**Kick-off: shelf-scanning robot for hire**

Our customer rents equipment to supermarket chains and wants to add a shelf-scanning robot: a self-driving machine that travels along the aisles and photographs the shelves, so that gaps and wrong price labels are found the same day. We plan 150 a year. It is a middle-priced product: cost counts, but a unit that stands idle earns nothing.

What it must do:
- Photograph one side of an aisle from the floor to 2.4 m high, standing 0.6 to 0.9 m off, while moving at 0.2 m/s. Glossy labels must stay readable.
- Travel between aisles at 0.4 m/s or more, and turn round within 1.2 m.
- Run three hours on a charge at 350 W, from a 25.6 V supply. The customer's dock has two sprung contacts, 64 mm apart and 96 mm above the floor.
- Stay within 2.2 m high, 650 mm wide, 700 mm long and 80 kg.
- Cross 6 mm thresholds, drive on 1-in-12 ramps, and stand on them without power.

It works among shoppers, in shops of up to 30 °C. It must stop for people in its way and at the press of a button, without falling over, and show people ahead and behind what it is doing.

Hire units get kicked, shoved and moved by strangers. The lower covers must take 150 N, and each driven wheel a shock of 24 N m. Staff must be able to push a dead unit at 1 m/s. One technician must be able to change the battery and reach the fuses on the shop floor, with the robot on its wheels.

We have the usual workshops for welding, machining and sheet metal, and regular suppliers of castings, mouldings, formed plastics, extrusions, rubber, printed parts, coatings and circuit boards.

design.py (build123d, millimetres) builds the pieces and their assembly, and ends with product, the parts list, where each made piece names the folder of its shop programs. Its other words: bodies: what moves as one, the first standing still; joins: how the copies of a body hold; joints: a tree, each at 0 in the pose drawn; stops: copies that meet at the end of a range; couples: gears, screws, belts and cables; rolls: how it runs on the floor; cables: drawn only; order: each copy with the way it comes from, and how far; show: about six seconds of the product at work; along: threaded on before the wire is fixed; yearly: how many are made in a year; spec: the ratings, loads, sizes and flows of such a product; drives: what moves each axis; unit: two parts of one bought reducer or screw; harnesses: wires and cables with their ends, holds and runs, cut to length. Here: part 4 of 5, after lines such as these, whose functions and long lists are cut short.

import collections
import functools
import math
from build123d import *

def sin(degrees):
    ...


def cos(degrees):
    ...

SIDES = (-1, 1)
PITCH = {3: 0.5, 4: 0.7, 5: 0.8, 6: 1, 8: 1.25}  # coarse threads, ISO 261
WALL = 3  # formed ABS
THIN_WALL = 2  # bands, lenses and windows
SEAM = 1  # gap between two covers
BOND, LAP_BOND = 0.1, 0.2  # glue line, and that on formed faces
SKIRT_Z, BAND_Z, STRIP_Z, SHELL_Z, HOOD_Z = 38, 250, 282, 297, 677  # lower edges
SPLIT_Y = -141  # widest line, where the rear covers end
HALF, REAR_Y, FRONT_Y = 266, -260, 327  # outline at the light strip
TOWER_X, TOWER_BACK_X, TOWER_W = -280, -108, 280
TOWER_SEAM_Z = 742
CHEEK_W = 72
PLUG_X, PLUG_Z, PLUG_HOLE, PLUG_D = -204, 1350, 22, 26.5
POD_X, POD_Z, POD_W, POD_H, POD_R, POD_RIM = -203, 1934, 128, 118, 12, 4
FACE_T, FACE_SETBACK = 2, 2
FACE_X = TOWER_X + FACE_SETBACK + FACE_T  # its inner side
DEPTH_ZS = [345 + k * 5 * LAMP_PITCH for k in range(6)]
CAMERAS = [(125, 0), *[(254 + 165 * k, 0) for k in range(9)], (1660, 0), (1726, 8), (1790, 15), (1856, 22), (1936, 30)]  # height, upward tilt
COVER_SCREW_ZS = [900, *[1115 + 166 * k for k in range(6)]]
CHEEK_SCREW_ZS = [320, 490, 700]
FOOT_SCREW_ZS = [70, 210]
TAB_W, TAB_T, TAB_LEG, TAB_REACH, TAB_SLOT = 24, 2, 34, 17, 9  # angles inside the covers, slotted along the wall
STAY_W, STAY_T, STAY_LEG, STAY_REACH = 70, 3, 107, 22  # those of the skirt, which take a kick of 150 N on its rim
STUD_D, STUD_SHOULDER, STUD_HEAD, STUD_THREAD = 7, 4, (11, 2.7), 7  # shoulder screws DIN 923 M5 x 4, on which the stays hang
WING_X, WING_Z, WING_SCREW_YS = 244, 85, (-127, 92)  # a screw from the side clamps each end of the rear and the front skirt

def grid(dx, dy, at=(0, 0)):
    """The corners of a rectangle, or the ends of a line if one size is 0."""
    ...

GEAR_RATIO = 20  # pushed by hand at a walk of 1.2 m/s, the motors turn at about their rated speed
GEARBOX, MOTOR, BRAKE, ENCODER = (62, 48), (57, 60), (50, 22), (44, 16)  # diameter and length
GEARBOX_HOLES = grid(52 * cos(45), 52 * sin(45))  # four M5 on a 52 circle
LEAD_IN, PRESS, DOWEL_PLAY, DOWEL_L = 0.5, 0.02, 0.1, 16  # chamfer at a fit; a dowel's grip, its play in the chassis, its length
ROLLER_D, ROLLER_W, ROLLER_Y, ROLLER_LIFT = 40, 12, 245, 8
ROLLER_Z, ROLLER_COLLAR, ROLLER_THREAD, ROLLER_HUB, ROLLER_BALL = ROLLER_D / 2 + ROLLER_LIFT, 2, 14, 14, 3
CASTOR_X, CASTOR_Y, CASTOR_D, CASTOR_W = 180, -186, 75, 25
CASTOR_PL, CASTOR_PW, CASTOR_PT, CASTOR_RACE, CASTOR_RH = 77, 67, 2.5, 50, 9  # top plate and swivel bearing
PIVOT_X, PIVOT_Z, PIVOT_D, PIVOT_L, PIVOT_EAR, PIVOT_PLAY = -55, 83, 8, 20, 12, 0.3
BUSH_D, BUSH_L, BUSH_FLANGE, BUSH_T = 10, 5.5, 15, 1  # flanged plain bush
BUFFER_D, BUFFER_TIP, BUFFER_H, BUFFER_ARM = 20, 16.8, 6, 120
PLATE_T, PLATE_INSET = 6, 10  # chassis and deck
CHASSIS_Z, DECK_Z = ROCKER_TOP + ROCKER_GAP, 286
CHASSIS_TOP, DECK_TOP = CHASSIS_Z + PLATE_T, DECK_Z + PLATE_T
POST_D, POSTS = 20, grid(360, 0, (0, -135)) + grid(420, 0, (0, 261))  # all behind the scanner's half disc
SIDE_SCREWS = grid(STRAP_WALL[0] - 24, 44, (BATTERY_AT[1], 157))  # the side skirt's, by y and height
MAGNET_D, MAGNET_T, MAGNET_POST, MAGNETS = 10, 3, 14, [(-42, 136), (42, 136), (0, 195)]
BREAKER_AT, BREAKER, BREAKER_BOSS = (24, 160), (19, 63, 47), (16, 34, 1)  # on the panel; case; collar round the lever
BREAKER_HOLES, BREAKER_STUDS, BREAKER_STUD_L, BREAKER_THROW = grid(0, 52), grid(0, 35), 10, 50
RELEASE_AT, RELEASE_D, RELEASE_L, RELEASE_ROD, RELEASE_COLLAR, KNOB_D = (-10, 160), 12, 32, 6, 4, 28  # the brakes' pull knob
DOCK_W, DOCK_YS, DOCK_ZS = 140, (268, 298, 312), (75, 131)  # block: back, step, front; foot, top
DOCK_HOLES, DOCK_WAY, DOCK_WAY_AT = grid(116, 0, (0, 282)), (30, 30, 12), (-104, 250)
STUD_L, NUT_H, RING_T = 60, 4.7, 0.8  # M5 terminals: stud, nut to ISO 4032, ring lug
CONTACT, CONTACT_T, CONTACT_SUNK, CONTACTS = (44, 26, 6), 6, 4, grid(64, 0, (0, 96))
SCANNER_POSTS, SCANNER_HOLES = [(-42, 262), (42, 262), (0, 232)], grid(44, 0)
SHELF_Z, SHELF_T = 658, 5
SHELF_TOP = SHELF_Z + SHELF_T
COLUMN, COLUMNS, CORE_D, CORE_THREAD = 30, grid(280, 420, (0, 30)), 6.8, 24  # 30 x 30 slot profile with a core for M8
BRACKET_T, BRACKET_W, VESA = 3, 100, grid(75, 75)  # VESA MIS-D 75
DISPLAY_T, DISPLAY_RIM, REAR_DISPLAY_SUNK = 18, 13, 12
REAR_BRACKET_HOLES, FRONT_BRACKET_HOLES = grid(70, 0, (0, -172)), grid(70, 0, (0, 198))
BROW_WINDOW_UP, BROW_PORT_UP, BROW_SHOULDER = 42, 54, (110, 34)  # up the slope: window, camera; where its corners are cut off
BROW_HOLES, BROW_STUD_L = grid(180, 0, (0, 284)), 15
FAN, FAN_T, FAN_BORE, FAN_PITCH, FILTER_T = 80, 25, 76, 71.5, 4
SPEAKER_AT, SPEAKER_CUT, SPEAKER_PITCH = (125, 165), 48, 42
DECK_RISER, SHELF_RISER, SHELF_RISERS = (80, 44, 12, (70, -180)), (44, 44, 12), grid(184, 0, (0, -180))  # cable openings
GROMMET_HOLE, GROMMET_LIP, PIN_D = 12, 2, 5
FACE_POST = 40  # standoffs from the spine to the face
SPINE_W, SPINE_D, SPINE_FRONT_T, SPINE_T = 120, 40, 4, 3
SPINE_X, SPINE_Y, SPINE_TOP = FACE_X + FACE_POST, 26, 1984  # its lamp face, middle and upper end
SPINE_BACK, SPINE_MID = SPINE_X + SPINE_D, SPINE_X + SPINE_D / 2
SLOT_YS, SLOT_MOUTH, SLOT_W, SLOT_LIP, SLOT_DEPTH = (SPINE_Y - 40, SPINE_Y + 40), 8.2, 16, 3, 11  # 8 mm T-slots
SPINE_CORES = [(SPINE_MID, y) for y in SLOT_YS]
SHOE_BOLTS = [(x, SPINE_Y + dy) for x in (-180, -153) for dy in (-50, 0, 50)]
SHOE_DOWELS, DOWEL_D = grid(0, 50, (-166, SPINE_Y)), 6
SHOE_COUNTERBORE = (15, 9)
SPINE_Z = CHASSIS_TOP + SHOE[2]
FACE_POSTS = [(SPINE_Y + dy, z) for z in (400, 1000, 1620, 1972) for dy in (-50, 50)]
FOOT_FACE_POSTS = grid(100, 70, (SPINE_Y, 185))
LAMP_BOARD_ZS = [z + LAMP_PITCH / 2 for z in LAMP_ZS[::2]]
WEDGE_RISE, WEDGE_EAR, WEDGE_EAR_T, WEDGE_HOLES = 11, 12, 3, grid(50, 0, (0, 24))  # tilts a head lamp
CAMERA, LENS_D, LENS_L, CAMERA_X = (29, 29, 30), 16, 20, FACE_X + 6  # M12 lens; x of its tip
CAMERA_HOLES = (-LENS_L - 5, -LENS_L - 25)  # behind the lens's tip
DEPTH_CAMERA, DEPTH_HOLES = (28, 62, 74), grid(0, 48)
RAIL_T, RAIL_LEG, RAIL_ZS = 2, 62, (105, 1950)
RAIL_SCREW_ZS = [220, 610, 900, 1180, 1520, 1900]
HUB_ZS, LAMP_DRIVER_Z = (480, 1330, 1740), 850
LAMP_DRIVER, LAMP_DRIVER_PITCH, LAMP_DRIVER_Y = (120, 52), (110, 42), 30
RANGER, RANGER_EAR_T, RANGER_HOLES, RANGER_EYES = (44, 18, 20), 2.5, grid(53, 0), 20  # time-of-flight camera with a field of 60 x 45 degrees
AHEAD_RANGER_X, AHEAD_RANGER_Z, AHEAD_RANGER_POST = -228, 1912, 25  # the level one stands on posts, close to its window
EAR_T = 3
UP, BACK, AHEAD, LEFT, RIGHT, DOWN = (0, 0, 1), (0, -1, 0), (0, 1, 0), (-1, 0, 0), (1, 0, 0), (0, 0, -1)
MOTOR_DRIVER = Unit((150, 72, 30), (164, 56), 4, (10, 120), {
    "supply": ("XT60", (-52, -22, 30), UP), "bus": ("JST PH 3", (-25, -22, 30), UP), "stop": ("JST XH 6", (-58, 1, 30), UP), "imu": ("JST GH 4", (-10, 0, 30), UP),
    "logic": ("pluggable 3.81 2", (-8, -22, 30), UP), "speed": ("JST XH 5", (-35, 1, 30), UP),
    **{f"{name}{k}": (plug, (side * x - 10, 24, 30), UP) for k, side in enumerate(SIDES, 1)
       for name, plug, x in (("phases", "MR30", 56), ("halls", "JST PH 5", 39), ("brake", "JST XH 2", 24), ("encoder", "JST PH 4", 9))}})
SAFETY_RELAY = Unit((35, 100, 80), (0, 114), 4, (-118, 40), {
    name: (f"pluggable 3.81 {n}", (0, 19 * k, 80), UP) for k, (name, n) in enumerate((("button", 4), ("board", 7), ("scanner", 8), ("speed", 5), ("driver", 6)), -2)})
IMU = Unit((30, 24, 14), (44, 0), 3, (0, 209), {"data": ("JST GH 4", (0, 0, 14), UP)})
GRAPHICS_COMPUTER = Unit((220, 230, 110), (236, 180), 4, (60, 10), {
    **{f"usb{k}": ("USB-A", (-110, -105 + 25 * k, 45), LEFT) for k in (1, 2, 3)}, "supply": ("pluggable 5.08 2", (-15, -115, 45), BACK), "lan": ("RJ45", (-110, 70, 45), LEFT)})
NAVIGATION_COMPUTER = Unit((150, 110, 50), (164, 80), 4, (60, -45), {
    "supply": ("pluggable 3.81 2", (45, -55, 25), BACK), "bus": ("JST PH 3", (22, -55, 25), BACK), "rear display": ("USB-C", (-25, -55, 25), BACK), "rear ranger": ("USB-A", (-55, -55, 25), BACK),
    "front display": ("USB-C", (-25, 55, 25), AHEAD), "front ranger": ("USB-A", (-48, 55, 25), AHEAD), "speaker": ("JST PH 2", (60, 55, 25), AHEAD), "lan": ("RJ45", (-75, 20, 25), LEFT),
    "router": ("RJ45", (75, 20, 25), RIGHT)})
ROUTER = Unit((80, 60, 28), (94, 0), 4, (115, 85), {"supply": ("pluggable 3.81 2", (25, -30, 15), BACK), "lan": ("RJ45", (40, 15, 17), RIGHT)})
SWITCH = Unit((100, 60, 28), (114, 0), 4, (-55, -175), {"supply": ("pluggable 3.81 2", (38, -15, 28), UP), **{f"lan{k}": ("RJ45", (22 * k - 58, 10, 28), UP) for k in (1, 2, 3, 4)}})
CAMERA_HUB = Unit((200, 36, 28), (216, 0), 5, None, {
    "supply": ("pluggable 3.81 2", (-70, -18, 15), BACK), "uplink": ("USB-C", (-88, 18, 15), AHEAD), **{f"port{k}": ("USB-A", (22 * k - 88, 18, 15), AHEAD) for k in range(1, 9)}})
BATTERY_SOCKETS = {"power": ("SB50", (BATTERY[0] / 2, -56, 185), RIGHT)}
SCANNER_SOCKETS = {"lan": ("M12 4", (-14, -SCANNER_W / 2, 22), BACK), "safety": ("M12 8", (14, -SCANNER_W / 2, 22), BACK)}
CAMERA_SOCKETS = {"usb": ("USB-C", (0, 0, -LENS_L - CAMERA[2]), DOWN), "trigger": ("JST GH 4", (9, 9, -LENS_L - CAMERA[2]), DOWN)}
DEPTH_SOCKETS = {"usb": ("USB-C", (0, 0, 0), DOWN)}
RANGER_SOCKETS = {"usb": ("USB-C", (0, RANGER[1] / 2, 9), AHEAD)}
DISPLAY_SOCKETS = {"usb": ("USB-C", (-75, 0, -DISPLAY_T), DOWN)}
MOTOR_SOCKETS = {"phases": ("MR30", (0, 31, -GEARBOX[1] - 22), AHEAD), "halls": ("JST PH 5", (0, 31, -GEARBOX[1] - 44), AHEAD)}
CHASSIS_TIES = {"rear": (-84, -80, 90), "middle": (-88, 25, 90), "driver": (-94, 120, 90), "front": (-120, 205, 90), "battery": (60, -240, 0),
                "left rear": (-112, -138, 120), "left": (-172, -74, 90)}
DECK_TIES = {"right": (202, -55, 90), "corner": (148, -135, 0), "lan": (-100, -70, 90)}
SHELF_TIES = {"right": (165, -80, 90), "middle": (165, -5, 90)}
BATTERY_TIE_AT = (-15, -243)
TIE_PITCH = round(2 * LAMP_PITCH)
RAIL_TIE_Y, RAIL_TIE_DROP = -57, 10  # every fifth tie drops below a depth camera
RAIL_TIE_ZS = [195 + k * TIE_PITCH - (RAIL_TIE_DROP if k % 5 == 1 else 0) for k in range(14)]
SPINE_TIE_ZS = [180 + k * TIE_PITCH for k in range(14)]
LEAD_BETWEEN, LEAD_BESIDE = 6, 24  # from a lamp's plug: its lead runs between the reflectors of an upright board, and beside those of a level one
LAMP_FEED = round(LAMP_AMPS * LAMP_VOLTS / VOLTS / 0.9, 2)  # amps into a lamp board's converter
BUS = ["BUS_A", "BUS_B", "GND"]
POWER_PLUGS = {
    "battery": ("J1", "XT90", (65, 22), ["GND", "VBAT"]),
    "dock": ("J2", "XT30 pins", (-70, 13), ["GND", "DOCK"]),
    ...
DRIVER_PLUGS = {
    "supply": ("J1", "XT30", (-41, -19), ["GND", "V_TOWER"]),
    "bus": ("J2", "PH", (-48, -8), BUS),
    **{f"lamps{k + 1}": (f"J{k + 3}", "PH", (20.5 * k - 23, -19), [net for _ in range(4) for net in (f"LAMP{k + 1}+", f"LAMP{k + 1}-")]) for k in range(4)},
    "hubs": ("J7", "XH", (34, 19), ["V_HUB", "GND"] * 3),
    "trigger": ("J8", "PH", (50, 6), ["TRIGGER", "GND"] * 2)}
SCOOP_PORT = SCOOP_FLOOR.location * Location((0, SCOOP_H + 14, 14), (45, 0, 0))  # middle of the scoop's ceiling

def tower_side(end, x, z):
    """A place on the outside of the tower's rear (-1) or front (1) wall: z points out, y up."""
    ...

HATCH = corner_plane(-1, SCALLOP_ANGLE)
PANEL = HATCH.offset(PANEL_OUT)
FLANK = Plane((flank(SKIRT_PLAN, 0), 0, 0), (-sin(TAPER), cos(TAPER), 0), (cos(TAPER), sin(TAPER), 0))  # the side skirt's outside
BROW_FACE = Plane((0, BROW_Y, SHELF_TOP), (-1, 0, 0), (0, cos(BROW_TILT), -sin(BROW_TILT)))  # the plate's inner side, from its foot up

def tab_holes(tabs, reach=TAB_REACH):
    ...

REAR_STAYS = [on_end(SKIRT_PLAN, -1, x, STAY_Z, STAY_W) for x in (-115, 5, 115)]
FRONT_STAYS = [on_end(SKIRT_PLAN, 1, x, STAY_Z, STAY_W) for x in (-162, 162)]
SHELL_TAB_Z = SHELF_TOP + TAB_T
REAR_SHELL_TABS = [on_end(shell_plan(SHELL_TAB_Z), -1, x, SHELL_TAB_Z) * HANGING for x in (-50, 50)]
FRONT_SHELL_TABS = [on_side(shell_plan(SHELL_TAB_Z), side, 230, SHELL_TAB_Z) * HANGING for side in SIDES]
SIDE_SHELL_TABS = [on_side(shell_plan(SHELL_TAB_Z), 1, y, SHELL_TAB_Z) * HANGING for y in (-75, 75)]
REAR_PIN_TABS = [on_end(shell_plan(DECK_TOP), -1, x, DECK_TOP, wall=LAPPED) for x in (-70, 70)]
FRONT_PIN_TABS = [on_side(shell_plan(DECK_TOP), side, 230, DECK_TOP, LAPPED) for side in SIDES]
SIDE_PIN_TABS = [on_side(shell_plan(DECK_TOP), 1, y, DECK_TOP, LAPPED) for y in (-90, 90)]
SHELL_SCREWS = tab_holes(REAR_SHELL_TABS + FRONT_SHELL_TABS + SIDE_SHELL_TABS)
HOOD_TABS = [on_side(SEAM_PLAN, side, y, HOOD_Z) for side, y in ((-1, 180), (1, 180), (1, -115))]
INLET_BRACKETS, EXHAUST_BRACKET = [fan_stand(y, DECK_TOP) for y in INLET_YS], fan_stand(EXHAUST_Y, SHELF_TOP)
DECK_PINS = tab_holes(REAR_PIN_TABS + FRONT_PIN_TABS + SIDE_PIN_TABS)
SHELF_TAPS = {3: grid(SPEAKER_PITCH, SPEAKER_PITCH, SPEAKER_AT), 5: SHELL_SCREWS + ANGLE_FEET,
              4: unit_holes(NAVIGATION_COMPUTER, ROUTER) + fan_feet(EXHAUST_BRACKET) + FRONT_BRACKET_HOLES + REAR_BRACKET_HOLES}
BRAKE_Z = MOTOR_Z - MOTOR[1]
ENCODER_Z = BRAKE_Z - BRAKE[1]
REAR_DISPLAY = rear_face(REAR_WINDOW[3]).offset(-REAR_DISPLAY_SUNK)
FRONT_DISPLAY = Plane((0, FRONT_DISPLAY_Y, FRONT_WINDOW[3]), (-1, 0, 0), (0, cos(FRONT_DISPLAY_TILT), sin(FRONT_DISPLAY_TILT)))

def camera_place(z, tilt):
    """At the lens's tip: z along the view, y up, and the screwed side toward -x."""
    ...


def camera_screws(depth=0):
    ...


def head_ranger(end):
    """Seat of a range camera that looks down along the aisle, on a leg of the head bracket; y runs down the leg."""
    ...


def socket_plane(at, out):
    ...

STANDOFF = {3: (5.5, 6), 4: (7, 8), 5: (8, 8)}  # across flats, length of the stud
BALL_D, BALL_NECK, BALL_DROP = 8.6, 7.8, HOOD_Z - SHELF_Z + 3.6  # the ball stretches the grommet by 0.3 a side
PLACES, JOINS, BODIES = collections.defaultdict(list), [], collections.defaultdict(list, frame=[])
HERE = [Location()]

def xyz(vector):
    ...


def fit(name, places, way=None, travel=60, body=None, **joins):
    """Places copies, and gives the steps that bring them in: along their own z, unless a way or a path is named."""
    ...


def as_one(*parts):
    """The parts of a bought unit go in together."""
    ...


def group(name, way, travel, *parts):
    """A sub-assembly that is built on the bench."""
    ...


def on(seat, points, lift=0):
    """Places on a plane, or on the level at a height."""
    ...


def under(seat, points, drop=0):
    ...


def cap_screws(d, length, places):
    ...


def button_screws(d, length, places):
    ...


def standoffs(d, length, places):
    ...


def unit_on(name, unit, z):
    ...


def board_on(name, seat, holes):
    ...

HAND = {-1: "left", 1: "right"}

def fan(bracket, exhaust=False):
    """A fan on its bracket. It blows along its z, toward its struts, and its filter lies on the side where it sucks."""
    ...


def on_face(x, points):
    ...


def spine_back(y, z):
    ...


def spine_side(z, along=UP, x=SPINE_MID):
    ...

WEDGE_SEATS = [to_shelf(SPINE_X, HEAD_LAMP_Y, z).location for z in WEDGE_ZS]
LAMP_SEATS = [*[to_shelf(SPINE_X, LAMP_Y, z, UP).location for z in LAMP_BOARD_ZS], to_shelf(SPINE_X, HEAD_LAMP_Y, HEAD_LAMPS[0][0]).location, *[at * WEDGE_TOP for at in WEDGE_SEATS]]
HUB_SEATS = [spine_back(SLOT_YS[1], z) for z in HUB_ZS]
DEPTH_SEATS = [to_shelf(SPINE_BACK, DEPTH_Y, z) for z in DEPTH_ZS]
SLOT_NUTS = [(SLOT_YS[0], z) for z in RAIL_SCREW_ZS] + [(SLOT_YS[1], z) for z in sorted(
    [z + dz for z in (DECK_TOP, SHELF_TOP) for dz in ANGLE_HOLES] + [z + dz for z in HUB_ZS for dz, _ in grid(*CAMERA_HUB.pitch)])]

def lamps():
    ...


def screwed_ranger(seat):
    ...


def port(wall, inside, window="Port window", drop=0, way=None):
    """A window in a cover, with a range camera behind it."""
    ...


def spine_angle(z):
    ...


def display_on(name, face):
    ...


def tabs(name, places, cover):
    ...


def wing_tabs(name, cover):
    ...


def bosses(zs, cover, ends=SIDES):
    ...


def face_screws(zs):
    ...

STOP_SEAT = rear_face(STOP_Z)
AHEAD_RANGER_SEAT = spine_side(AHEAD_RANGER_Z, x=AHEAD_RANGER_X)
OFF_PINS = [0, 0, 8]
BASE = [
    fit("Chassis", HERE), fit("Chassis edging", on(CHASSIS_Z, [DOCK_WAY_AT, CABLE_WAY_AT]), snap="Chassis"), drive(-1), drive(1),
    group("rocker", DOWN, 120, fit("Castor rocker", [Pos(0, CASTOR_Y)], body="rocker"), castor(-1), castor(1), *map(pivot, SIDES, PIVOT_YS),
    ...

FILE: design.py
TOWER = [
    group("tower", UP, 200, fit("Spine", HERE),
          fit("Slot nut", [Plane((SPINE_BACK, y, z), AHEAD, RIGHT) for y, z in SLOT_NUTS], UP, SPINE_TOP - SPINE_Z),
          fit("Tower shoe", on(CHASSIS_TOP, [(0, 0)]), DOWN), cap_screws(8, 25, under(CHASSIS_TOP + SHOE_COUNTERBORE[1], SPINE_CORES)),
          fit("Dowel", on(CHASSIS_Z, SHOE_DOWELS), DOWN, press="Tower shoe"),
          group("camera rail", RIGHT, 100, fit("Camera rail", HERE),
                fit("Shelf camera", [camera_place(*camera) for camera in CAMERAS], BACK), button_screws(3, 6, camera_screws(RAIL_T)),
                fit("Depth camera", DEPTH_SEATS), button_screws(3, 6, [screw for at in DEPTH_SEATS for screw in under(at, DEPTH_HOLES, RAIL_T)])),
          button_screws(5, 10, [spine_back(SLOT_YS[0], z).offset(RAIL_T) for z in RAIL_SCREW_ZS]),
          fit("Lamp wedge", WEDGE_SEATS), button_screws(3, 8, [screw for at in WEDGE_SEATS for screw in on(at, WEDGE_HOLES, WEDGE_EAR_T)]),
          lamps(),
          fit("Camera hub", HUB_SEATS), button_screws(5, 10, [screw for at in HUB_SEATS for screw in on(at, grid(*CAMERA_HUB.pitch), EAR_T)]),
          board_on("Lamp driver", spine_back(LAMP_DRIVER_Y, LAMP_DRIVER_Z), grid(*LAMP_DRIVER_PITCH)),
          group("head", UP, 60, fit("Head bracket", HERE), *[screwed_ranger(head_ranger(end)) for end in SIDES]),
          button_screws(8, 16, on(SPINE_TOP + BRACKET_T, SPINE_CORES)),
          standoffs(3, AHEAD_RANGER_POST, on(AHEAD_RANGER_SEAT, RANGER_HOLES)), screwed_ranger(AHEAD_RANGER_SEAT.offset(AHEAD_RANGER_POST)),
          fit("Tie mount", [spine_side(z, RIGHT) for z in SPINE_TIE_ZS], glue="Spine"),
          standoffs(4, FACE_POST, on_face(SPINE_X, FACE_POSTS + FOOT_FACE_POSTS))),
    cap_screws(8, 35, on(SPINE_Z, SHOE_BOLTS)), fit("Lock nut M8", under(CHASSIS_Z, SHOE_BOLTS), travel=20),
]
BODY = [
    group("deck", [[0, 0, 2], [120, 0, 0]], None, fit("Deck", HERE), fit("Deck pin", on(DECK_Z, DECK_PINS), press="Deck"), fit("Deck edging", on(DECK_Z, DECK_RISER[3:]), snap="Deck"),
          fit("Rear LED tape", HERE, BACK, glue="Deck"), fit("Front LED tape", HERE, AHEAD, 480, glue="Deck"),
          fit("Frame column", on(DECK_TOP, COLUMNS)), cap_screws(8, 25, under(DECK_Z, COLUMNS))),
    cap_screws(6, 16, on(DECK_TOP, POSTS)), spine_angle(DECK_TOP),
    unit_on("Network switch", SWITCH, DECK_TOP), *map(fan, INLET_BRACKETS), unit_on("Graphics computer", GRAPHICS_COMPUTER, DECK_TOP),
    group("shelf", [[0, 0, 2], [70, 0, 0], [0, 0, 220]], None, fit("Shelf", HERE), fit("Grommet", on(SHELF_Z, tab_holes(HOOD_TABS)), snap="Shelf"), fit("Shelf edging", on(SHELF_Z, SHELF_RISERS), snap="Shelf"),
          group("rear display", DOWN, 30, display_on("Rear display", REAR_DISPLAY)), button_screws(4, 8, under(SHELF_Z - BRACKET_T, REAR_BRACKET_HOLES))),
    cap_screws(8, 25, on(SHELF_TOP, COLUMNS)), spine_angle(SHELF_TOP),
    fan(EXHAUST_BRACKET, exhaust=True), unit_on("Navigation computer", NAVIGATION_COMPUTER, SHELF_TOP), unit_on("Radio router", ROUTER, SHELF_TOP),
    fit("Speaker", under(SHELF_TOP + 1, [SPEAKER_AT]), UP), button_screws(3, 6, on(SHELF_TOP + 1, SHELF_TAPS[3])),
    group("brow", UP, 80, fit("Brow plate", HERE), fit("Brow stud", under(SHELF_TOP + TAB_T, BROW_HOLES), UP, BROW_STUD_L + 1, press="Brow plate"),
          port("Brow plate", BROW_FACE.location * Pos(0, BROW_PORT_UP), "Brow window", BROW_PORT_UP - BROW_WINDOW_UP, [xyz(BROW_FACE.z_dir * 5), [0, 60, 0]])),
    fit("Nut M5", under(SHELF_Z, BROW_HOLES), travel=20),
    group("front display", UP, 80, display_on("Front display", FRONT_DISPLAY)), button_screws(4, 8, on(SHELF_TOP + BRACKET_T, FRONT_BRACKET_HOLES)),
]
COVERS = [
    group("rear skirt", BACK, 170, fit("Rear skirt", HERE), fit("Rear band", HERE, glue="Rear skirt"), tabs("Skirt stay", REAR_STAYS, "Rear skirt"), wing_tabs("Rear wing tab", "Rear skirt")),
    group("hatch", tuple(HATCH.z_dir), 50, fit("Service hatch", HERE, body="hatch"), fit("Hatch magnet", on(PANEL, MAGNETS), tuple(-HATCH.z_dir), body="hatch", glue="Service hatch")),
    group("front skirt", AHEAD, 260, fit("Front skirt", HERE), fit("Front band", HERE, glue="Front skirt"), tabs("Skirt stay", FRONT_STAYS, "Front skirt"), wing_tabs("Front wing tab", "Front skirt")),
    button_screws(5, 10, [Plane((side * (WING_X + STAY_T), y, WING_Z), AHEAD, (side, 0, 0)) for side in SIDES for y in WING_SCREW_YS]),
    group("side skirt", RIGHT, 50, fit("Side skirt", HERE), fit("Side band", HERE, glue="Side skirt"), fit("Door liner", HERE, LEFT, glue="Side skirt")),
    button_screws(4, 12, on(FLANK, SIDE_SCREWS)),
    group("tower foot", LEFT, 50, fit("Foot cover", HERE), bosses(FOOT_SCREW_ZS, "Foot cover"), fit("Foot face", HERE, LEFT), face_screws(FOOT_SCREW_ZS),
          fit("Tower band", HERE, RIGHT, glue="Foot face")),
    group("tower face", LEFT, 100, fit("Tower face", HERE),
          *[group(f"cheek {k}", RIGHT, 30, fit("Tower cheek", [tower_side(end, TOWER_X + CHEEK_W / 2, (STRIP_Z + TOWER_SEAM_Z - SEAM) / 2)]),
                  bosses(CHEEK_SCREW_ZS, "Tower cheek", [end])) for k, end in enumerate(SIDES, 1)], face_screws(CHEEK_SCREW_ZS)),
    button_screws(4, 8, on_face(FACE_X - FACE_T, FACE_POSTS + FOOT_FACE_POSTS)),
    group("tower cover", [[150, 0, 0], [0, 0, 300]], None, fit("Tower cover", HERE), bosses(COVER_SCREW_ZS, "Tower cover"),
          *[fit("Head pod", [tower_side(end, POD_X, POD_Z)], glue="Tower cover") + fit("Head window", [tower_side(end, POD_X, POD_Z)], glue="Head pod") for end in SIDES],
          fit("Head baffle", [tower_side(1, POD_X, POD_Z)], tuple(-tower_side(1, POD_X, POD_Z).z_dir), 30, glue="Head window"),
          fit("Hole plug", [tower_side(-1, PLUG_X, PLUG_Z)], snap="Tower cover")),
    face_screws(COVER_SCREW_ZS),
    group("rear shell", [OFF_PINS, [0, -150, 0]], None, fit("Rear shell", HERE), fit("Rear diffuser", HERE, DOWN, glue="Rear shell"), fit("Rear lens", HERE, AHEAD, glue="Rear shell"),
          tabs("Pin tab", REAR_PIN_TABS, "Rear diffuser"), tabs("Shell tab", REAR_SHELL_TABS, "Rear shell"), fit("Stop bezel", [STOP_SEAT]),
          as_one(fit("Stop switch", [STOP_SEAT.offset(THIN_WALL)]), fit("Stop button", [STOP_SEAT.offset(THIN_WALL)], body="stop button")),
          fit("Stop nut", under(STOP_SEAT, [(0, 0)], WALL + BOND))),
    group("front shell", [OFF_PINS, [0, 200, 0]], None, fit("Front shell", HERE), fit("Front diffuser", HERE, DOWN, glue="Front shell"),
          tabs("Pin tab", FRONT_PIN_TABS, "Front diffuser"), tabs("Shell tab", FRONT_SHELL_TABS, "Front shell")),
    group("side shell", [OFF_PINS, [50, 0, 0]], None, fit("Side shell", HERE), fit("Side diffuser", HERE, LEFT, glue="Side shell"),
          tabs("Pin tab", SIDE_PIN_TABS, "Side diffuser"), tabs("Shell tab", SIDE_SHELL_TABS, "Side shell")),
    button_screws(5, 8, on(SHELL_TAB_Z, SHELL_SCREWS)),
    group("hood", [[0, 0, 330], [150, 0, 0]], None, fit("Hood", HERE), fit("Front lens", HERE, BACK, glue="Hood"),
          group("scoop", [[0, 30, 0], [0, 0, -240]], None, fit("Scoop panel", HERE, glue="Hood"), port("Scoop panel", SCOOP_PORT * Location((0, 0, -WALL), 180))),
          *[group(f"hood catch {k}", tuple(-Plane(at).y_dir), 30, fit("Pin tab", [at], glue="Hood"), fit("Ball stud", on(at, [(0, -TAB_REACH)]), DOWN),
                  fit("Nut M5", on(at, [(0, -TAB_REACH)], TAB_T))) for k, at in enumerate(HOOD_TABS, 1)]),
]
JOINS += [[f"Ball stud-{k}", f"Grommet-{k}", "snap"] for k in range(1, len(HOOD_TABS) + 1)]


# ---------------------------------------------------------------- wiring
# Free length of each stretch of a harness, in the order of its runs
FREE_LENGTHS = {
    "Battery": [170, 60, 58, 140, 78, 155, 165], "Base": [110, 130, 115, 125, 110, 100, 95, 195, 158, 155, 180, 100, 40, 115], "Scanner stop": [270], "Wheel speed": [185], "Drive stop": [155],
    "Camera trigger": [180, 215, 215, 215, 215, 115, 75, 75, 80, 95, 255, 215, 215, 215, 170], "Front range camera": [285],
    "Left phases": [130], "Left halls": [140], "Left brake": [145], "Left encoder": [145], "Right phases": [130], "Right halls": [140], "Right brake": [145],
    "Right encoder": [145], "Inertial sensor": [180], "Tower power": [105, 175, 95, 260, 90, 105, 75, 65, 60, 70, 105, 130, 130, 130, 130, 130, 90, 95, 130, 130, 130, 130, 130,
    130, 130, 125, 125, 125, 125, 145, 125, 125, 125, 125, 125, 125, 120, 175, 225, 155, 210, 175, 105, 140], "Foot cameras": [95, 120, 155, 85, 170],
    "Depth camera 1": [165], "Shelf camera 3": [165], "Shelf camera 4": [175], "Depth camera 2": [185], "Shelf camera 5": [290], "Camera trunk": [180, 130, 115, 130, 130,
    135, 140, 150, 135, 155, 195, 120, 185, 130, 130, 120, 140, 225, 185, 130, 130, 120, 150], "Shelf camera 8": [165], "Depth camera 4": [110], "Shelf camera 9": [160],
    "Depth camera 5": [260], "Shelf camera 12": [155], "Shelf camera 13": [170], "Shelf camera 14": [200], "Head cameras": [140, 115, 130, 100], "Range camera 3": [225],
    "Range camera 1": [195], "Range camera 2": [170], "Camera hub 1": [150], "Deck supply": [80, 100, 105, 120, 120, 90, 125, 135, 130, 145, 140],
    "Shelf supply": [95, 150, 130, 130, 90, 145, 80, 80, 85, 135, 110], "Deck network": [380, 180, 145, 150], "Shelf network": [160, 125, 285], "Router network": [170],
    "Stop loop": [235, 265], "Rear display": [320], "Front display": [280], "Rear range camera": [465], "Speaker": [155],
}


def where(copy):
    name, k = copy.rsplit("-", 1)
    return PLACES[name][int(k) - 1]


def end_on(copy, by, at, out, **words):
    """A plug, terminal or lead, given in its piece's coordinates."""
    mouth = Plane(where(copy) * socket_plane(at, out).location)
    return {"on": copy, "by": by, "at": xyz(mouth.origin), "out": xyz(mouth.z_dir), "row": xyz(mouth.x_dir), **words}

def socket(copy, unit, name):
    return end_on(copy, *getattr(unit, "sockets", unit)[name], keyed="labelled, and cut to reach its own socket")


def board_plugs(copy, plugs, *names):
    return {name: {"board": copy, "ref": plugs[name][0], "keyed": "labelled, and cut to reach its own socket"} for name in names}


def ring_terminal(copy, at, out, stud):
    return {"on": copy, "by": "ring M5", "at": xyz(at), "out": xyz(out), "row": xyz(stud)}


def tie(copy, at, along=UP):
    return {"tie": copy, "at": xyz(at), "along": xyz(along)}


def plate_ties(copy, z, table, *names):
    return {name: tie(copy, (*table[name][:2], z + 4), (cos(table[name][2]), sin(table[name][2]), 0)) for name in names}


def breakout(at, along):
    return {"at": xyz(at), "along": xyz(along)}


def wires(nets, start, stop, size, amps, first=1, lands=1):
    """One wire a net, between pins that follow one another."""
    colour = lambda k, net: "black" if net == "GND" or net[-1] == "-" else "red" if net[0] in "V+" or net[-1] == "+" or net == "DOCK" else ("yellow", "green", "blue", "white")[k % 4]
    return [[net, f"{start}.{first + k}", f"{stop}.{lands + k}", f"{size} {colour(k, net)}", amps] for k, net in enumerate(nets)]


def harness(name, after, ends, runs, holds=None, cover=None, **contents):
    """Runs are ends, holds and points in turn; the trunk gets the cover."""
    lengths, laid = iter(FREE_LENGTHS.get(name, ())), []
    for run in runs:
        via = [item for stop in run[:-1] for item in ((stop, next(lengths, 0)) if isinstance(stop, str) else (xyz(stop),))] + run[-1:]
        laid.append({"via": via, "cover": cover} if cover and (len(runs) == 1 or not holds or run[0] in holds and run[-1] in holds) else via)
    return {"name": name, "after": after, "ends": ends, "holds": holds or {}, "runs": laid, **contents}


def lead(name, after, a, b, points=(), holds=None, **contents):
    """A harness without branches, from end a to end b."""
    return harness(name, after, {"a": a, "b": b}, [["a", *points, "b"]], holds, **contents)


def usb(start="a", stop="b", amps=0.4):
    return {"kind": "USB cable", "d": 3.5, "from": start, "to": stop, "amps": amps}


def ethernet(start="a", stop="b"):
    return {"kind": "Cat6 slim patch cable", "d": 3.8, "from": start, "to": stop}


def bus(start, stop, first=1, lands=1):
    """The RS-485 line runs beside the supply wires, so it is screened."""
    cores = [[net, str(first + k), str(lands + k), colour, 0.05] for k, (net, colour) in enumerate(zip(BUS, ("yellow", "green", "black")))]
    return {"kind": "3x0.14 screened twisted cable", "d": 3.6, "from": start, "to": stop, "cores": cores}


def base_wiring():
    driver = lambda name: socket("Motor driver-1", MOTOR_DRIVER, name)
    relay = lambda name: socket("Safety relay-1", SAFETY_RELAY, name)
    power = lambda *names: board_plugs("Power board-1", POWER_PLUGS, *names)
    line, load = [ring_terminal("Breaker-1", (where("Breaker-1") * Pos(*at, -BREAKER[2])).position, PANEL.x_dir, -PANEL.z_dir) for at in BREAKER_STUDS]
    heavy = ("AWG10 silicone", 23)
    yield harness("Battery", "@strap", {"pack": {**socket("Battery-1", BATTERY_SOCKETS, "power"), "after": "@front skirt"}, **power("battery"), "line": line, "load": load},
                  [["pack", (245, -100, 226), (225, -140, 230), (190, -151, 218), "post"], ["post", "fork"], ["fork", "battery"],
                   ["fork", (122, -216, 128), "rear"], ["rear", "mount"], ["mount", (-78, -241, 140), "line"], ["mount", (-75, -241, 158), "load"]],
                  {"post": tie("Deck post-2", (POSTS[1][0], POSTS[1][1] - POST_D / 2 - 5, 185)), "rear": plate_ties("Chassis-1", CHASSIS_TOP + 1, CHASSIS_TIES, "battery")["battery"],
                   "mount": tie("Tie mount-1", (*BATTERY_TIE_AT, CHASSIS_TOP + 10), RIGHT), "fork": breakout((158, -166, 140), (-0.8, -0.5, -0.3))},
                  wires=wires(["VBAT"], "pack", "line", *heavy) + wires(["VBAT"], "load", "battery", *heavy, lands=2) + wires(["GND"], "pack", "battery", *heavy, 2))
    yield harness("Base", "@scanner",
                  {**power("drives", "dock", "base", "safety"), "supply": driver("supply"), "bus": driver("bus"), "logic": driver("logic"), "relay": relay("board"),
                   **{f"contact{k}": ring_terminal(f"Contact stud-{k}", (x, DOCK_YS[0] - NUT_H, z), LEFT, BACK) for k, (x, z) in enumerate(CONTACTS, 1)}},
                  [["drives", (-76, -130, 172), "rear"], ["dock", (-88, -145, 170), "rear"], ["base", (-72, -124, 170), "rear"], ["safety", (-62, -126, 170), "rear"],
                   ["rear", "middle", "driver", "front"], ["rear", (-96, -25, 170), (-100, 8, 232), "relay"],
                   ["middle", (-86, 80, 160), (-64, 97, 190), "supply"], ["middle", (-80, 76, 150), (-40, 84, 172), "bus"], ["middle", (-78, 74, 150), (-28, 80, 186), "logic"],
                   ["front", (*DOCK_WAY_AT, CHASSIS_TOP), (*DOCK_WAY_AT, CHASSIS_Z), "contacts"], ["contacts", "contact1"], ["contacts", (-30, 240, 94), "contact2"]],
                  {**plate_ties("Chassis-1", CHASSIS_TOP + 1, CHASSIS_TIES, "rear", "middle", "driver", "front"), "contacts": breakout((-78, 254, 86), RIGHT)}, "braid",
                  wires=wires(["GND", "V_DRIVE"], "drives", "supply", "AWG12 silicone", 15) + wires(["GND"], "dock", "contact1", "AWG16 silicone", 8) + wires(["DOCK"], "dock", "contact2", "AWG16 silicone", 8, 2)
                  + wires(POWER_PLUGS["safety"][3][:4], "safety", "relay", "AWG22", 0.3) + wires(["V_LOGIC", "GND"], "base", "logic", "AWG22", 0.2, 4),
                  cables=[bus("base", "bus"), bus("safety", "relay", 5, 5)])
    for k, (side, hand) in enumerate(HAND.items(), 1):
        tail = lambda name, size, z: end_on(f"Motor {name}-{k}", "lead", (0, size[0] / 2, z - size[1] / 2), AHEAD)
        for name, start, nets, size, amps in (("phases", socket(f"Motor stator-{k}", MOTOR_SOCKETS, "phases"), ["PHASE_U", "PHASE_V", "PHASE_W"], "AWG18 silicone", 5),
                                              ("halls", socket(f"Motor stator-{k}", MOTOR_SOCKETS, "halls"), ["HALL_U", "HALL_V", "HALL_W", "+5V", "GND"], "AWG26", 0.03),
                                              ("brake", tail("brake", BRAKE, BRAKE_Z), ["BRAKE+", "BRAKE-"], "AWG24", 0.3),
                                              ("encoder", tail("encoder", ENCODER, ENCODER_Z), ["ENCODER_A", "ENCODER_B", "+5V", "GND"], "AWG26", 0.05)):
            stop = driver(f"{name}{k}")
            yield lead(f"{hand.title()} {name}", "Motor driver-1", start, stop, [(start["at"][0], 178, 155), (stop["at"][0], 160, 185)],
                       cover="twisted" if name == "encoder" else None, wires=wires(nets, "a", "b", size, amps))
    yield lead("Inertial sensor", "Inertial sensor-1", socket("Inertial sensor-1", IMU, "data"), driver("imu"), [(0, 200, 180), (0, 166, 205), (0, 127, 187)], wires=wires(["+5V", "TX>RX", "RX>TX", "GND"], "a", "b", "AWG28", 0.05))
    colours = {"OSSD1": "white", "V_SAFE": "brown", "OSSD2": "green", "FIELD_A1": "yellow", "FIELD_A2": "grey", "FIELD_B1": "pink", "GND": "blue", "FIELD_B2": "red"}
    field = [[net, str(pin), str(pin), colour, 0.2] for pin, (net, colour) in enumerate(colours.items(), 1)]
    yield lead("Scanner stop", "@scanner", socket("Laser scanner-1", SCANNER_SOCKETS, "safety"), relay("scanner"), [(0, 160, 228), (-45, 100, 250), (-90, 60, 256)],
               cables=[{"kind": "8x0.25 sensor cable", "d": 6.3, "from": "a", "to": "b", "cores": field}])
    yield lead("Drive stop", "@scanner", relay("driver"), driver("stop"), [(-102, 92, 232), (-56, 119, 195)],
               wires=wires(["STOP", "TORQUE_OFF1", "TORQUE_OFF2", "GND", "FEEDBACK_OUT", "FEEDBACK_IN"], "a", "b", "AWG22", 0.02))
    tracks = [[net, str(pin), str(pin), colour, 0.02] for pin, (net, colour) in enumerate(zip(("LEFT_A", "LEFT_B", "RIGHT_A", "RIGHT_B", "GND"), colours.values()), 1)]
    yield lead("Wheel speed", "@scanner", relay("speed"), driver("speed"), [(-90, 80, 236), (-34, 116, 198)], cables=[{"kind": "5x0.14 screened cable", "d": 4.2, "from": "a", "to": "b", "cores": tracks}])


def tower_power():
    """Lamp and hub supply, up the spine's front side."""
    trunk = {z: f"tie{k}" for k, z in enumerate(SPINE_TIE_ZS, 1)}
    side_y = SPINE_Y + SPINE_W / 2

    def branch(z):
        between = [t for t in trunk if LAMP_DRIVER_Z < t < z - 30 or z + 30 < t < LAMP_DRIVER_Z]
        return trunk[min(between, key=lambda t: abs(t - z))] if between else "driver"

    plugs = [name for name in DRIVER_PLUGS if name != "trigger"]
    ends = {**board_plugs("Power board-1", POWER_PLUGS, "tower", "tower bus"), **board_plugs("Lamp driver-1", DRIVER_PLUGS, *plugs)}
    holds = {**plate_ties("Chassis-1", CHASSIS_TOP, CHASSIS_TIES, "left rear", "left"), "driver": breakout((-160, side_y + 12, LAMP_DRIVER_Z + 15), AHEAD),
             **{name: tie(f"Tie mount-{k}", (SPINE_MID, side_y + 10, z)) for k, (z, name) in enumerate(trunk.items(), 2)}}
    runs = [["tower", (-88, -178, 168), "left rear"], ["tower bus", (-92, -190, 155), "left rear"], ["left rear", (-150, -108, 124), "left", (-168, -30, 154), (-170, 85, 151), (-200, 108, 151), "tie1"],
            *[[name, "driver"] for name in plugs], [*[name for z, name in trunk.items() if z < LAMP_DRIVER_Z], "driver", *[name for z, name in trunk.items() if z > LAMP_DRIVER_Z]]]
    cores = wires(["GND", "V_TOWER"], "tower", "supply", "AWG16 silicone", 3.6)
    for k, seat in enumerate(LAMP_SEATS):
        name, (x, y, z), bank = f"lamp{k + 1}", seat.position, k // 4 + 1
        passes = z + math.copysign(LEAD_BETWEEN if k < len(LAMP_BOARD_ZS) else LEAD_BESIDE, LAMP_DRIVER_Z - z)
        ends[name] = {"board": f"Lamp board-{k + 1}", "ref": "J1", "keyed": "all lamps are alike"}
        runs.append([branch(z), (SPINE_X - 4, side_y + 8, passes), (SPINE_X - 10, y + 14, passes), (x - 17, y + 2, (z + passes) / 2), name])
        cores += wires([f"LAMP{bank}{pole}>LAMP{pole}" for pole in "+-"], f"lamps{bank}", name, "AWG26", LAMP_FEED, 2 * (k % 4) + 1)
    for k, z in enumerate(HUB_ZS, 1):
        ends[f"hub{k}"] = socket(f"Camera hub-{k}", CAMERA_HUB, "supply")
        runs.append([branch(ends[f"hub{k}"]["at"][2]), f"hub{k}"])
        cores += wires(["V_HUB", "GND"], "hubs", f"hub{k}", "AWG22", 0.6, 2 * k - 1)
    return harness("Tower power", "Spine angle-2", ends, runs, holds, "braid", wires=cores, cables=[bus("tower bus", "bus")])


def camera_trigger():
    """The lamp driver fires the shelf cameras with its flash: one pair loops upward through their trigger sockets, and one downward."""
    names = [f"camera{k}" for k in range(1, len(CAMERAS) + 1)]
    below = sum(z < LAMP_DRIVER_Z for z, _ in CAMERAS)
    ends = {**board_plugs("Lamp driver-1", DRIVER_PLUGS, "trigger"), **{name: socket(f"Shelf camera-{k}", CAMERA_SOCKETS, "trigger") for k, name in enumerate(names, 1)}}
    runs = [[a, b] for chain in (names[below:], names[below - 1::-1]) for a, b in zip(["trigger", *chain], chain)]
    pairs = [wire for k, (a, b) in enumerate(runs) for wire in wires(["TRIGGER", "GND"], a, b, "AWG26", 0.05, 3 if k else 1)]
    return harness("Camera trigger", "Spine angle-2", ends, runs, cover="twisted", wires=pairs)


def camera_wiring():
    """Eight cameras to a hub, in the order of their heights; the long cables share the ties on the rail."""
    kinds = {"Shelf camera": (CAMERA_SOCKETS, len(CAMERAS)), "Depth camera": (DEPTH_SOCKETS, len(DEPTH_ZS)), "Range camera": (RANGER_SOCKETS, 3)}
    cameras = sorted((socket(f"{name}-{k + 1}", sockets, "usb") for name, (sockets, count) in kinds.items() for k in range(count)), key=lambda end: end["at"][2])
    links = [(camera, socket(f"Camera hub-{k // 8 + 1}", CAMERA_HUB, f"port{k % 8 + 1}")) for k, camera in enumerate(cameras)]
    links += [(socket(f"Camera hub-{k}", CAMERA_HUB, "uplink"), socket("Graphics computer-1", GRAPHICS_COMPUTER, f"usb{4 - k}")) for k in (1, 2, 3)]
    looms = collections.defaultdict(lambda: {"ends": {}, "runs": [], "holds": {}, "cables": []})
    for link in links:
        name, (low, high) = link[0]["on"].replace("-", " "), sorted(link, key=lambda end: end["at"][2])
        zs = [z for z in RAIL_TIE_ZS if low["at"][2] + 55 < z < high["at"][2] - 55]
        loom = looms[name if not zs else "Foot cameras" if zs[-1] < RAIL_TIE_ZS[2] else "Head cameras" if zs[0] > RAIL_TIE_ZS[-3] else "Camera trunk"]
        stops = [f"{name} low", *[f"tie{z}" for z in zs], f"{name} high"]
        loom["ends"].update({stops[0]: low, stops[-1]: high})
        loom["holds"].update({f"tie{z}": tie("Camera rail-1", (SPINE_BACK + RAIL_T + 5, RAIL_TIE_Y, z)) for z in zs})
        loom["runs"] += [[a, b] for a, b in zip(stops, stops[1:]) if [a, b] not in loom["runs"]]
        loom["cables"].append(usb(stops[0], stops[-1]))
    return [harness(name, "Spine angle-2", **loom) for name, loom in looms.items()]


def body_wiring():
    navigation = lambda name: socket("Navigation computer-1", NAVIGATION_COMPUTER, name)
    graphics = lambda name: socket("Graphics computer-1", GRAPHICS_COMPUTER, name)
    switch = lambda name: socket("Network switch-1", SWITCH, name)
    router = lambda name: socket("Radio router-1", ROUTER, name)
    (x, y), done, twelve = COLUMNS[2], "@front display", ["+12V", "GND"]
    beside = COLUMN / 2 + 4
    fan_lead = lambda k: end_on(f"Fan frame-{k}", "lead", (25, -FAN / 2, 20), BACK)
    yield harness("Deck supply", "Fan filter-2",
                  {**board_plugs("Power board-1", POWER_PLUGS, "graphics", "deck"), "computer": {**graphics("supply"), "after": "Graphics computer-1"},
                   "switch": switch("supply"), "fan1": fan_lead(1), "fan2": fan_lead(2),
                   **{f"strip{k}": end_on(f"{name} LED tape-1", "solder", (HALF - PLATE_INSET, SPLIT_Y + end * 10, DECK_TOP - 0.5), UP, row=AHEAD) for k, name, end in ((1, "Rear", -1), (2, "Front", 1))}},
                  [["graphics", "riser"], ["deck", "riser"], ["riser", "above", (100, -155, 335), "corner", (190, -118, 298), "right"],
                   ["above", (50, -150, 345), "computer"], ["above", (25, -188, 355), "switch"], ["corner", (185, -140, 312), (235, -150, 315), "strip1"], ["corner", (185, -131, 312), (235, -131, 315), "strip2"],
                   ["corner", (190, -122, 310), (216, -85, 330), "fan1"], ["right", (205, 0, 304), (214, 23, 335), "fan2"]],
                  {"riser": breakout((*DECK_RISER[3], 215), UP), "above": breakout((*DECK_RISER[3], 315), UP), **plate_ties("Deck-1", DECK_TOP, DECK_TIES, "corner", "right")}, "braid",
                  wires=wires(["GND", "V_GRAPHICS"], "graphics", "computer", "AWG16 silicone", 5.5) + wires(twelve, "deck", "switch", "AWG24", 0.3)
                  + [wire for k in (1, 2) for wire in wires(twelve, "deck", f"fan{k}", "AWG24", 0.2, 1 + 2 * k) + wires(["+12V", f"STRIP{k}", "GND"], "deck", f"strip{k}", "AWG24", 0.4, 4 + 3 * k)])
    yield harness("Shelf supply", done,
                  {**board_plugs("Power board-1", POWER_PLUGS, "shelf"), "navigation": navigation("supply"), "bus": navigation("bus"), "router": router("supply"), "fan": fan_lead(3)},
                  [["shelf", "riser"], ["riser", (98, -190, DECK_Z), "column1", "column2", "column3", (*SHELF_RISERS[1], SHELF_Z), "top", (140, -140, 690), "right", "middle"],
                   ["top", "navigation"], ["top", "bus"], ["right", "router"], ["middle", (172, 24, 690), (196, 25, 720), "fan"]],
                  {"riser": breakout((95, -194, 215), UP), "top": breakout((*SHELF_RISERS[1], SHELF_TOP + 12), UP), **plate_ties("Shelf-1", SHELF_TOP, SHELF_TIES, *SHELF_TIES),
                   **{f"column{k}": tie("Frame column-3", (x - beside, y, 225 + k * TIE_PITCH)) for k in (1, 2, 3)}}, "braid",
                  wires=wires(["V_NAV", "GND"], "shelf", "navigation", "AWG22", 1.6)
                  + wires(["+12V_SHELF", "GND"], "shelf", "router", "AWG24", 0.4, 6) + wires(["+12V_SHELF", "GND"], "shelf", "fan", "AWG24", 0.2, 8), cables=[bus("shelf", "bus", 3)])
    yield harness("Deck network", "Graphics computer-1", {"scanner": socket("Laser scanner-1", SCANNER_SOCKETS, "lan"), "computer": graphics("lan"), "lan1": switch("lan1"), "lan2": switch("lan2")},
                  [["scanner", (-50, 160, 235), (-135, 70, 262), (-148, 22, 289), (-125, -15, 305), "lan"], ["computer", (-100, 50, 325), "lan"], ["lan", (-96, -122, 350), "lan1"], ["lan", (-76, -122, 350), "lan2"]],
                  plate_ties("Deck-1", DECK_TOP, DECK_TIES, "lan"), cables=[ethernet("scanner", "lan1"), ethernet("computer", "lan2")])
    yield lead("Shelf network", done, switch("lan3"), navigation("lan"), ["low", "high", (-98, y, SHELF_Z), (-90, -140, 700), (-70, -50, 690)],
               {name: tie("Frame column-1", (beside - x, y, z)) for name, z in (("low", 470), ("high", 590))}, cables=[ethernet()])
    yield lead("Router network", done, navigation("router"), router("lan"), [(195, 0, 692), (202, 55, 685)], cables=[ethernet()])
    yield lead("Stop loop", done, end_on("Stop switch-1", "spade 2.8", (0, 0, -37), DOWN, pitch=4.5), socket("Safety relay-1", SAFETY_RELAY, "button"),
               [(-20, -145, 410), (-100, -140, 420), "column", (-150, -105, 289), (-135, -30, 255)], {"column": tie("Frame column-1", (-x, y + beside, 370))},
               cover="sleeve", wires=wires(["S11", "S12", "S21", "S22"], "a", "b", "AWG22", 0.05))
    yield lead("Rear display", done, socket("Rear display-1", DISPLAY_SOCKETS, "usb"), navigation("rear display"), [(-78, -160, 580), (-82, -175, SHELF_Z), (-40, -175, 700), (25, -155, 692)], cables=[usb(amps=1.2)])
    yield lead("Front display", done, socket("Front display-1", DISPLAY_SOCKETS, "usb"), navigation("front display"), [(55, 150, 780), (38, 80, 700)], cables=[usb(amps=1)])
    yield lead("Front range camera", done, {**socket("Range camera-4", RANGER_SOCKETS, "usb"), "exit": xyz(-BROW_FACE.z_dir)}, navigation("front ranger"), [(0, 232, 752), (10, 150, 720)], cables=[usb()])
    yield lead("Rear range camera", done, socket("Range camera-5", RANGER_SOCKETS, "usb"), navigation("rear ranger"),
               [(-30, -90, 820), (-50, -20, 785), (-80, -80, 755), (-20, -165, 725)], cables=[usb()])  # a loop, to lift the hood and unplug it
    yield lead("Speaker", done, end_on("Speaker-1", "lead", (0, -22, -10), BACK), navigation("speaker"), [(118, 110, 705), (118, 50, 705)], wires=wires(["SOUND+", "SOUND-"], "a", "b", "AWG24", 0.6))


# Rails: VBAT, 25.6 V, 15 A at work and 23 with everything at its rating, from the battery through the 25 A breaker, on wire that bears 28 A, to the power board. This fuses
#   V_DRIVE 10 A (15 at the driver's limit), precharged, switched by relay K1 and clamped at about 50 V, to the motor driver's bridges, and from them each motor's phases and brake;
#   V_LOGIC 0.2 A, which no stop cuts, to the driver's logic and bus node, and from it the Hall sensors, the encoders and the inertial sensor;
#   V_SAFE 0.3 A to safety relay and laser scanner; DOCK 8 A from the contacts through diodes, so that it wakes a flat pack and the contacts never go live;
#   and, behind relay K2, which sheds them before the pack is flat: V_GRAPHICS 5.5 A to the graphics computer; V_NAV 1.6 A to the navigation computer, with displays,
#   speaker and body range cameras; V_TOWER 3.6 A to the lamp driver, and from it the lamps, the camera hubs and the trigger;
#   +12V 1.5 A to switch, inlet fans and light strips, and +12V_SHELF 0.6 A to router and exhaust fan, each from a 2 A converter.
# The breaker and the brakes' release lie behind the service hatch; battery and plug behind the side skirt; the fuses behind the rear skirt.
#   Rear and front skirt each slide off, with the robot on its wheels, once two screws are slackened through the key holes in its sides.
# The stop button or the scanner's protective field opens both channels of the safety relay: the driver ramps down, both its torque-off inputs and K1 drop,
#   and the spring brakes fall in. The relay closes again only through the driver's feedback, a dry contact that is shut while torque is off.
#   K1 is no part of that function; the power board finds it welded by the voltage on V_DRIVE.
# The safety relay reads both encoders, looped through the driver, trips above 0.5 m/s, and picks the scanner's field by two antivalent pairs:
#   ahead, 250 mm past the nose; ahead under 0.25 m/s, 150 mm; docking, under 0.05 m/s and asked for over the bus, with the dock's outline left out;
#   and standing, backing under 0.2 m/s or turning under 30 degrees a second, with no field ahead, so that it can leave what stopped it.
#   It allows backing and turning only while the navigation computer reports over the bus that the rear range cameras see a free floor; that report isn't safety-rated.
HARNESSES = [*base_wiring(), tower_power(), *camera_wiring(), camera_trigger(), *body_wiring()]


# ---------------------------------------------------------------- parts list
WHITE, BLUE, BLACK, SMOKE = "#f1f0ec plastic", "#1650ae plastic", "#141416 plastic", "#08080a plastic"
STRIP_GLOW, SCREEN_GLOW, BLACK_COAT, GREY_COAT = "#7ff5d8 plastic", "#a8f7ee plastic", "#18181a paint", "dark grey paint"
SHEET, BAR, PROFILE, ANODISED = "aluminium 5052-H32", "aluminium 6061-T6", "aluminium 6063-T6", "black anodised"
MADE = {name: {"folder": name.lower().replace(" ", "_"), "material": material, "finish": finish} for material, finish, names in [
    ("ABS", WHITE, "Rear shell, Front shell, Side shell, Hood, Scoop panel, Tower cover, Tower cheek, Foot cover, Cover boss"),
    ("ABS", BLUE, "Rear skirt, Front skirt, Side skirt"),
    ("ABS", BLACK, "Stop bezel"),
    ("PC", SMOKE, "Rear band, Front band, Side band, Tower band"),
    ("acrylic", SMOKE, "Head window, Port window, Brow window"),  # clear to infrared
    ("acrylic", STRIP_GLOW, "Rear diffuser, Front diffuser, Side diffuser"),
    ("PC", SCREEN_GLOW, "Rear lens, Front lens"),
    ("PA12", WHITE, "Head pod"),
    ("PA12", BLUE, "Service hatch"),
    ("PA12", BLACK, "Port bezel, Head baffle"),
    (SHEET, BLACK_COAT, "Tower face, Foot face"),
    (SHEET, ANODISED, "Camera rail, Head bracket"),
    (SHEET, "#d9d8d4 paint", "Brow plate"),
    (SHEET, "aluminium", "Chassis, Deck, Shelf, Scanner plate, Spine angle, Rear display bracket, Front display bracket, Skirt stay, Shell tab, Pin tab, Bearing cap"),
    (SHEET, "aluminium", "Front wing tab, Rear wing tab, Door liner, Fan bracket"),
    (BAR, "aluminium", "Bearing housing, Wheel hub, Deck post, Tower shoe, Pivot block"),
    (BAR, ANODISED, "Lamp wedge, Roller leg"),
    (PROFILE, ANODISED, "Spine"),
    (PROFILE, "aluminium", "Frame column"),
    ("steel C45", "steel", "Axle, Axle spacer"),
    ("structural steel S355", GREY_COAT, "Battery box, Battery strap, Castor rocker, Skirt lug"),
    ("structural steel S355", BLACK_COAT, "Service panel"),
    ("foam", "black rubber", "Battery pad, Fan collar"),
    ("rubber", "#4a4c50 plastic", "Tyre"),
    ("acetal (POM)", BLACK, "Dock block"),
    ("copper", "nickel", "Dock contact"),
    ("FR4", "green plastic", "Power board, Lamp driver"),
    ("FR4", BLACK, "Lamp board"),
] for name in names.split(", ")}


def bought(title, finish, grams, threads=(), **words):
    return {"bought": title, "finish": finish, "grams": grams, **({"threads": list(threads)} if threads else {}), **words}


def thread(d, start, end, male=False, pitch=None):
    return {"male": male, "d": d, "pitch": pitch or PITCH[d], "from": xyz(start), "to": xyz(end)}


def taps(d, points, z0, z1):
    return [thread(d, (*point, z0), (*point, z1)) for point in points]


def standard(name):
    kind, _, size = name.rpartition(" ")
    if kind != "Standoff":
        return {"bought": {"Cap screw": "ISO4762", "Button screw": "ISO7380", "Lock nut": "ISO7040", "Nut": "ISO4032"}[kind] + " " + size, "finish": "blackened steel"}
    d, length = map(int, size[1:].split("x"))
    across, stud = STANDOFF[d]
    return {"bought": f"hexagon spacer M{d} x {length}, male-female, {across} mm, nickel-plated brass", "material": "brass C360", "finish": "nickel",
            "threads": [thread(d, (0, 0, 0), (0, 0, -stud), True), *taps(d, [(0, 0)], length, length - stud - 1)]}


# The brakes hold on a slope of 10 degrees, and stop the robot at 1.8 to 2.3 m/s2; its castors lift at 3, and the rollers then catch it
GEARMOTOR = f"brushless motor 24 V 100 W 3000 rpm with planetary gearbox {GEAR_RATIO}:1, spring brake 0.25 N m with hand release, and 1000-line encoder"
MAIN_SWITCH = "toggle circuit breaker and main switch 25 A 80 V, M5 studs"
PULL_CABLE = "twist-lock pull knob with Bowden cable, M12 x 1 bush, 450 long"
CASTOR = f"swivel castor, top plate {CASTOR_PL} x {CASTOR_PW}, {CASTOR_D} x {CASTOR_W} polyurethane, 75 kg"
REAR_MONITOR, FRONT_MONITOR = "11.6 inch LCD monitor, USB-C, VESA 75, 5 V 6 W", "10.1 inch LCD monitor, USB-C, VESA 75, 5 V 5 W"
AXIAL_FAN = "axial fan 80 x 80 x 25, 12 V 2 W, 64 m3/h"
STUD_ROLLER = f"polyurethane stud roller {ROLLER_D} x {ROLLER_W} on a sealed ball race, M8 stud with hexagon socket, 50 kg"
STOP_SWITCH = "panel push button 22 mm, latching, raised, two break contacts, 5 A"
BOUGHT = {
    "Gearbox": bought(GEARMOTOR, "steel", 620, taps(5, GEARBOX_HOLES, 0, -13)),
    "Gearbox shaft": bought(GEARMOTOR, "steel", 280),
    "Motor stator": bought(GEARMOTOR, BLACK_COAT, 520),
    "Motor rotor": bought(GEARMOTOR, "steel", 230),
    "Motor brake": bought(GEARMOTOR, "zinc steel", 200),
    "Brake lever": bought(GEARMOTOR, "zinc steel", 10),
    "Motor encoder": bought(GEARMOTOR, BLACK, 40),
    "Bearing inner ring": {"bought": "BEARING 6004"},
    "Bearing outer ring": {"bought": "BEARING 6004"},
    "Shim ring": bought("shim ring DIN988 30 x 42 x 1, steel", "steel", 5),
    "Wheel key": bought("parallel key 6 x 6 x 14 to DIN 6885, round ends", "steel", 4),
    "Wheel washer": bought("large washer ISO7093 M8, 24 x 2, zinc steel", "zinc steel", 6),
    "Castor plate": bought(CASTOR, "zinc steel", 153),
    "Castor fork": bought(CASTOR, "zinc steel", 194),
    "Castor wheel": bought(CASTOR, "black rubber", 87),
    "Roller stud": bought(STUD_ROLLER, "blackened steel", 22, [thread(8, (0, 0, 0), (0, 0, -ROLLER_THREAD), True)]),
    "Roller": bought(STUD_ROLLER, "black rubber", 35),
    "Shoulder screw": bought(f"slotted shoulder screw M5 x {STUD_SHOULDER} to DIN 923, zinc steel", "zinc steel", 4, [thread(5, (0, 0, 0), (0, 0, -STUD_THREAD), True)]),
    "Pivot bush": bought(f"flanged plain bush {PIVOT_D} x {BUSH_D} x {BUSH_L}, flange {BUSH_FLANGE}, plastic", "dark grey plastic", 0.37, material="filled pa6 with solid lubricant"),
    "Pivot pin": {"bought": f"ISO2338 {PIVOT_D}x{PIVOT_L}"},
    "Rocker buffer": {"bought": f"FOOT {BUFFER_D}x{BUFFER_H}"},
    "Release sleeve": bought(PULL_CABLE, "zinc steel", 29, [thread(RELEASE_D, (0, 0, 0), (0, 0, -RELEASE_L), True, 1)]),
    "Release knob": bought(PULL_CABLE, "red plastic", 17),
    "Release nut": {"bought": f"ISO4035 M{RELEASE_D}x1"},
    "Hatch magnet": {"bought": f"MAGNET {MAGNET_D}x{MAGNET_T}"},
    "Brow stud": {"bought": f"STUD M5x{BROW_STUD_L}"},
    "Battery": bought("lithium iron phosphate battery 25.6 V 50 Ah with protection circuit and thermistor", BLACK, 12000),
    "Breaker": bought(MAIN_SWITCH, BLACK, 107, taps(3, BREAKER_HOLES, 0, -6) + [thread(5, (*at, -BREAKER[2]), (*at, -BREAKER[2] - BREAKER_STUD_L), True) for at in BREAKER_STUDS]),
    "Breaker lever": bought(MAIN_SWITCH, WHITE, 3),
    "Safety relay": bought("configurable safety relay 24 V 3 W with two two-channel inputs, feedback loop, speed monitor for two encoders, four field-select outputs, delayed contacts, RS-485 and screw-mounting lugs",
                           "yellow plastic", 260),
    "Motor driver": bought("two-channel brushless motor driver 24 V (75 V at most), 2 x 10 A, with separate logic supply, brake outputs, encoder loop-through, and two-channel safe torque off with a dry feedback contact",
                           GREY_COAT, 450),
    "Inertial sensor": bought("six-axis inertial sensor 5 V 0.2 W", "orange plastic", 20),
    "Laser scanner": bought("planar safety laser scanner 24 V 4 W, 10 m, Ethernet, two OSSD outputs and four field sets on two antivalent inputs", BLACK, 250, taps(3, SCANNER_HOLES, 0, 6)),
    "Graphics computer": bought("embedded computer with graphics processor and storage, 24 V 140 W", GREY_COAT, 4700),
    "Navigation computer": bought("embedded computer with storage, 24 V 25 W", GREY_COAT, 900),
    "Network switch": bought("four-port gigabit network switch 12 V 3 W", GREY_COAT, 180),
    "Radio router": bought("wireless LAN and cellular router with aerials, 12 V 5 W", BLACK, 170),
    "Camera hub": bought("eight-port USB 3 camera hub, 24 V 2 W", GREY_COAT, 260),
    "Shelf camera": bought("USB 3 colour camera 12 MP with M12 lens and looped-through trigger input, 5 V 1.5 W", BLACK, 50, [thread(3, (-CAMERA[0] / 2, 0, z), (5 - CAMERA[0] / 2, 0, z)) for z in CAMERA_HOLES]),
    "Depth camera": bought("USB 3 stereo depth camera, 5 V 2 W", BLACK, 120, taps(3, DEPTH_HOLES, 0, 5)),
    "Range camera": bought("USB time-of-flight camera, 5 V 1 W", BLACK, 25),
    "Rear display": bought(REAR_MONITOR, BLACK, 340, taps(4, VESA, -DISPLAY_T, 7 - DISPLAY_T)),
    "Rear screen": bought(REAR_MONITOR, SCREEN_GLOW, 220),
    "Front screen": bought(FRONT_MONITOR, SCREEN_GLOW, 180),
    "Front display": bought(FRONT_MONITOR, BLACK, 290, taps(4, VESA, -DISPLAY_T, 7 - DISPLAY_T)),
    "Reflector": bought("LED reflector 35 mm, 60 degree beam, metallised PC, with adhesive foot", "chrome", 3, material="PC"),
    "Rear LED tape": bought("addressable colour LED tape 5 mm, self-adhesive, 12 V 3 W", WHITE, 7),
    "Front LED tape": bought("addressable colour LED tape 5 mm, self-adhesive, 12 V 5 W", WHITE, 11),
    "Fan frame": bought(AXIAL_FAN, BLACK, 44),
    "Fan rotor": bought(AXIAL_FAN, BLACK, 30),
    "Fan filter": bought("finger guard with filter mesh for an 80 mm fan", BLACK, 12),
    "Speaker": bought("loudspeaker with a 52 mm square flange, 8 ohm, 5 W", BLACK, 105),
    "Stop switch": bought(STOP_SWITCH, "stainless steel", 22, [thread(22, (0, 0, 0), (0, 0, -16), True, 1)]),
    "Stop button": bought(STOP_SWITCH, "stainless steel", 4),
    "Stop nut": bought("panel nut M22 x 1, 25 across flats", "nickel", 4, [thread(22, (0, 0, 0), (0, 0, 3), pitch=1)]),
    "Hole plug": bought(f"hole plug {PLUG_HOLE} mm, domed head {PLUG_D}", WHITE, 2, material="PA6"),
    "Grommet": bought(f"easy-fit rubber grommet {GROMMET_HOLE} x 8 for a {SHELF_T} mm panel, 40 Shore A", "black rubber", 1, material="rubber"),
    **{f"{plate} edging": bought(f"rubber grommet strip for a {t} mm panel, {length} long", "black rubber", grams, material="rubber")
       for plate, t, length, grams in (("Chassis", PLATE_T, 99, 3), ("Deck", PLATE_T, 227, 7), ("Shelf", SHELF_T, 155, 4))},
    "Contact stud": {"bought": f"ROD M5x{STUD_L}", "finish": "zinc steel"},
    "Ball stud": bought(f"ball stud M5, {BALL_D} mm ball, zinc steel", "zinc steel", 20, [thread(5, (0, 0, 0), (0, 0, 9), True)]),
    "Tie mount": bought("self-adhesive cable tie mount 19 x 19", BLACK, 1, material="PA6"),
    "Slot nut": bought("T-slot nut for profile, slot 8, M5", "zinc steel", 11, taps(5, [(0, 0)], -1, -SLOT_LIP - 5)),
    "Dowel": {"bought": f"ISO2338 {DOWEL_D}x{DOWEL_L}"},
    "Deck pin": {"bought": f"ISO2338 {PIN_D}x{2 * PLATE_T}"},
    "Tapping screw": {"bought": "TAPPING 2.9x13", "finish": "blackened steel"},
}
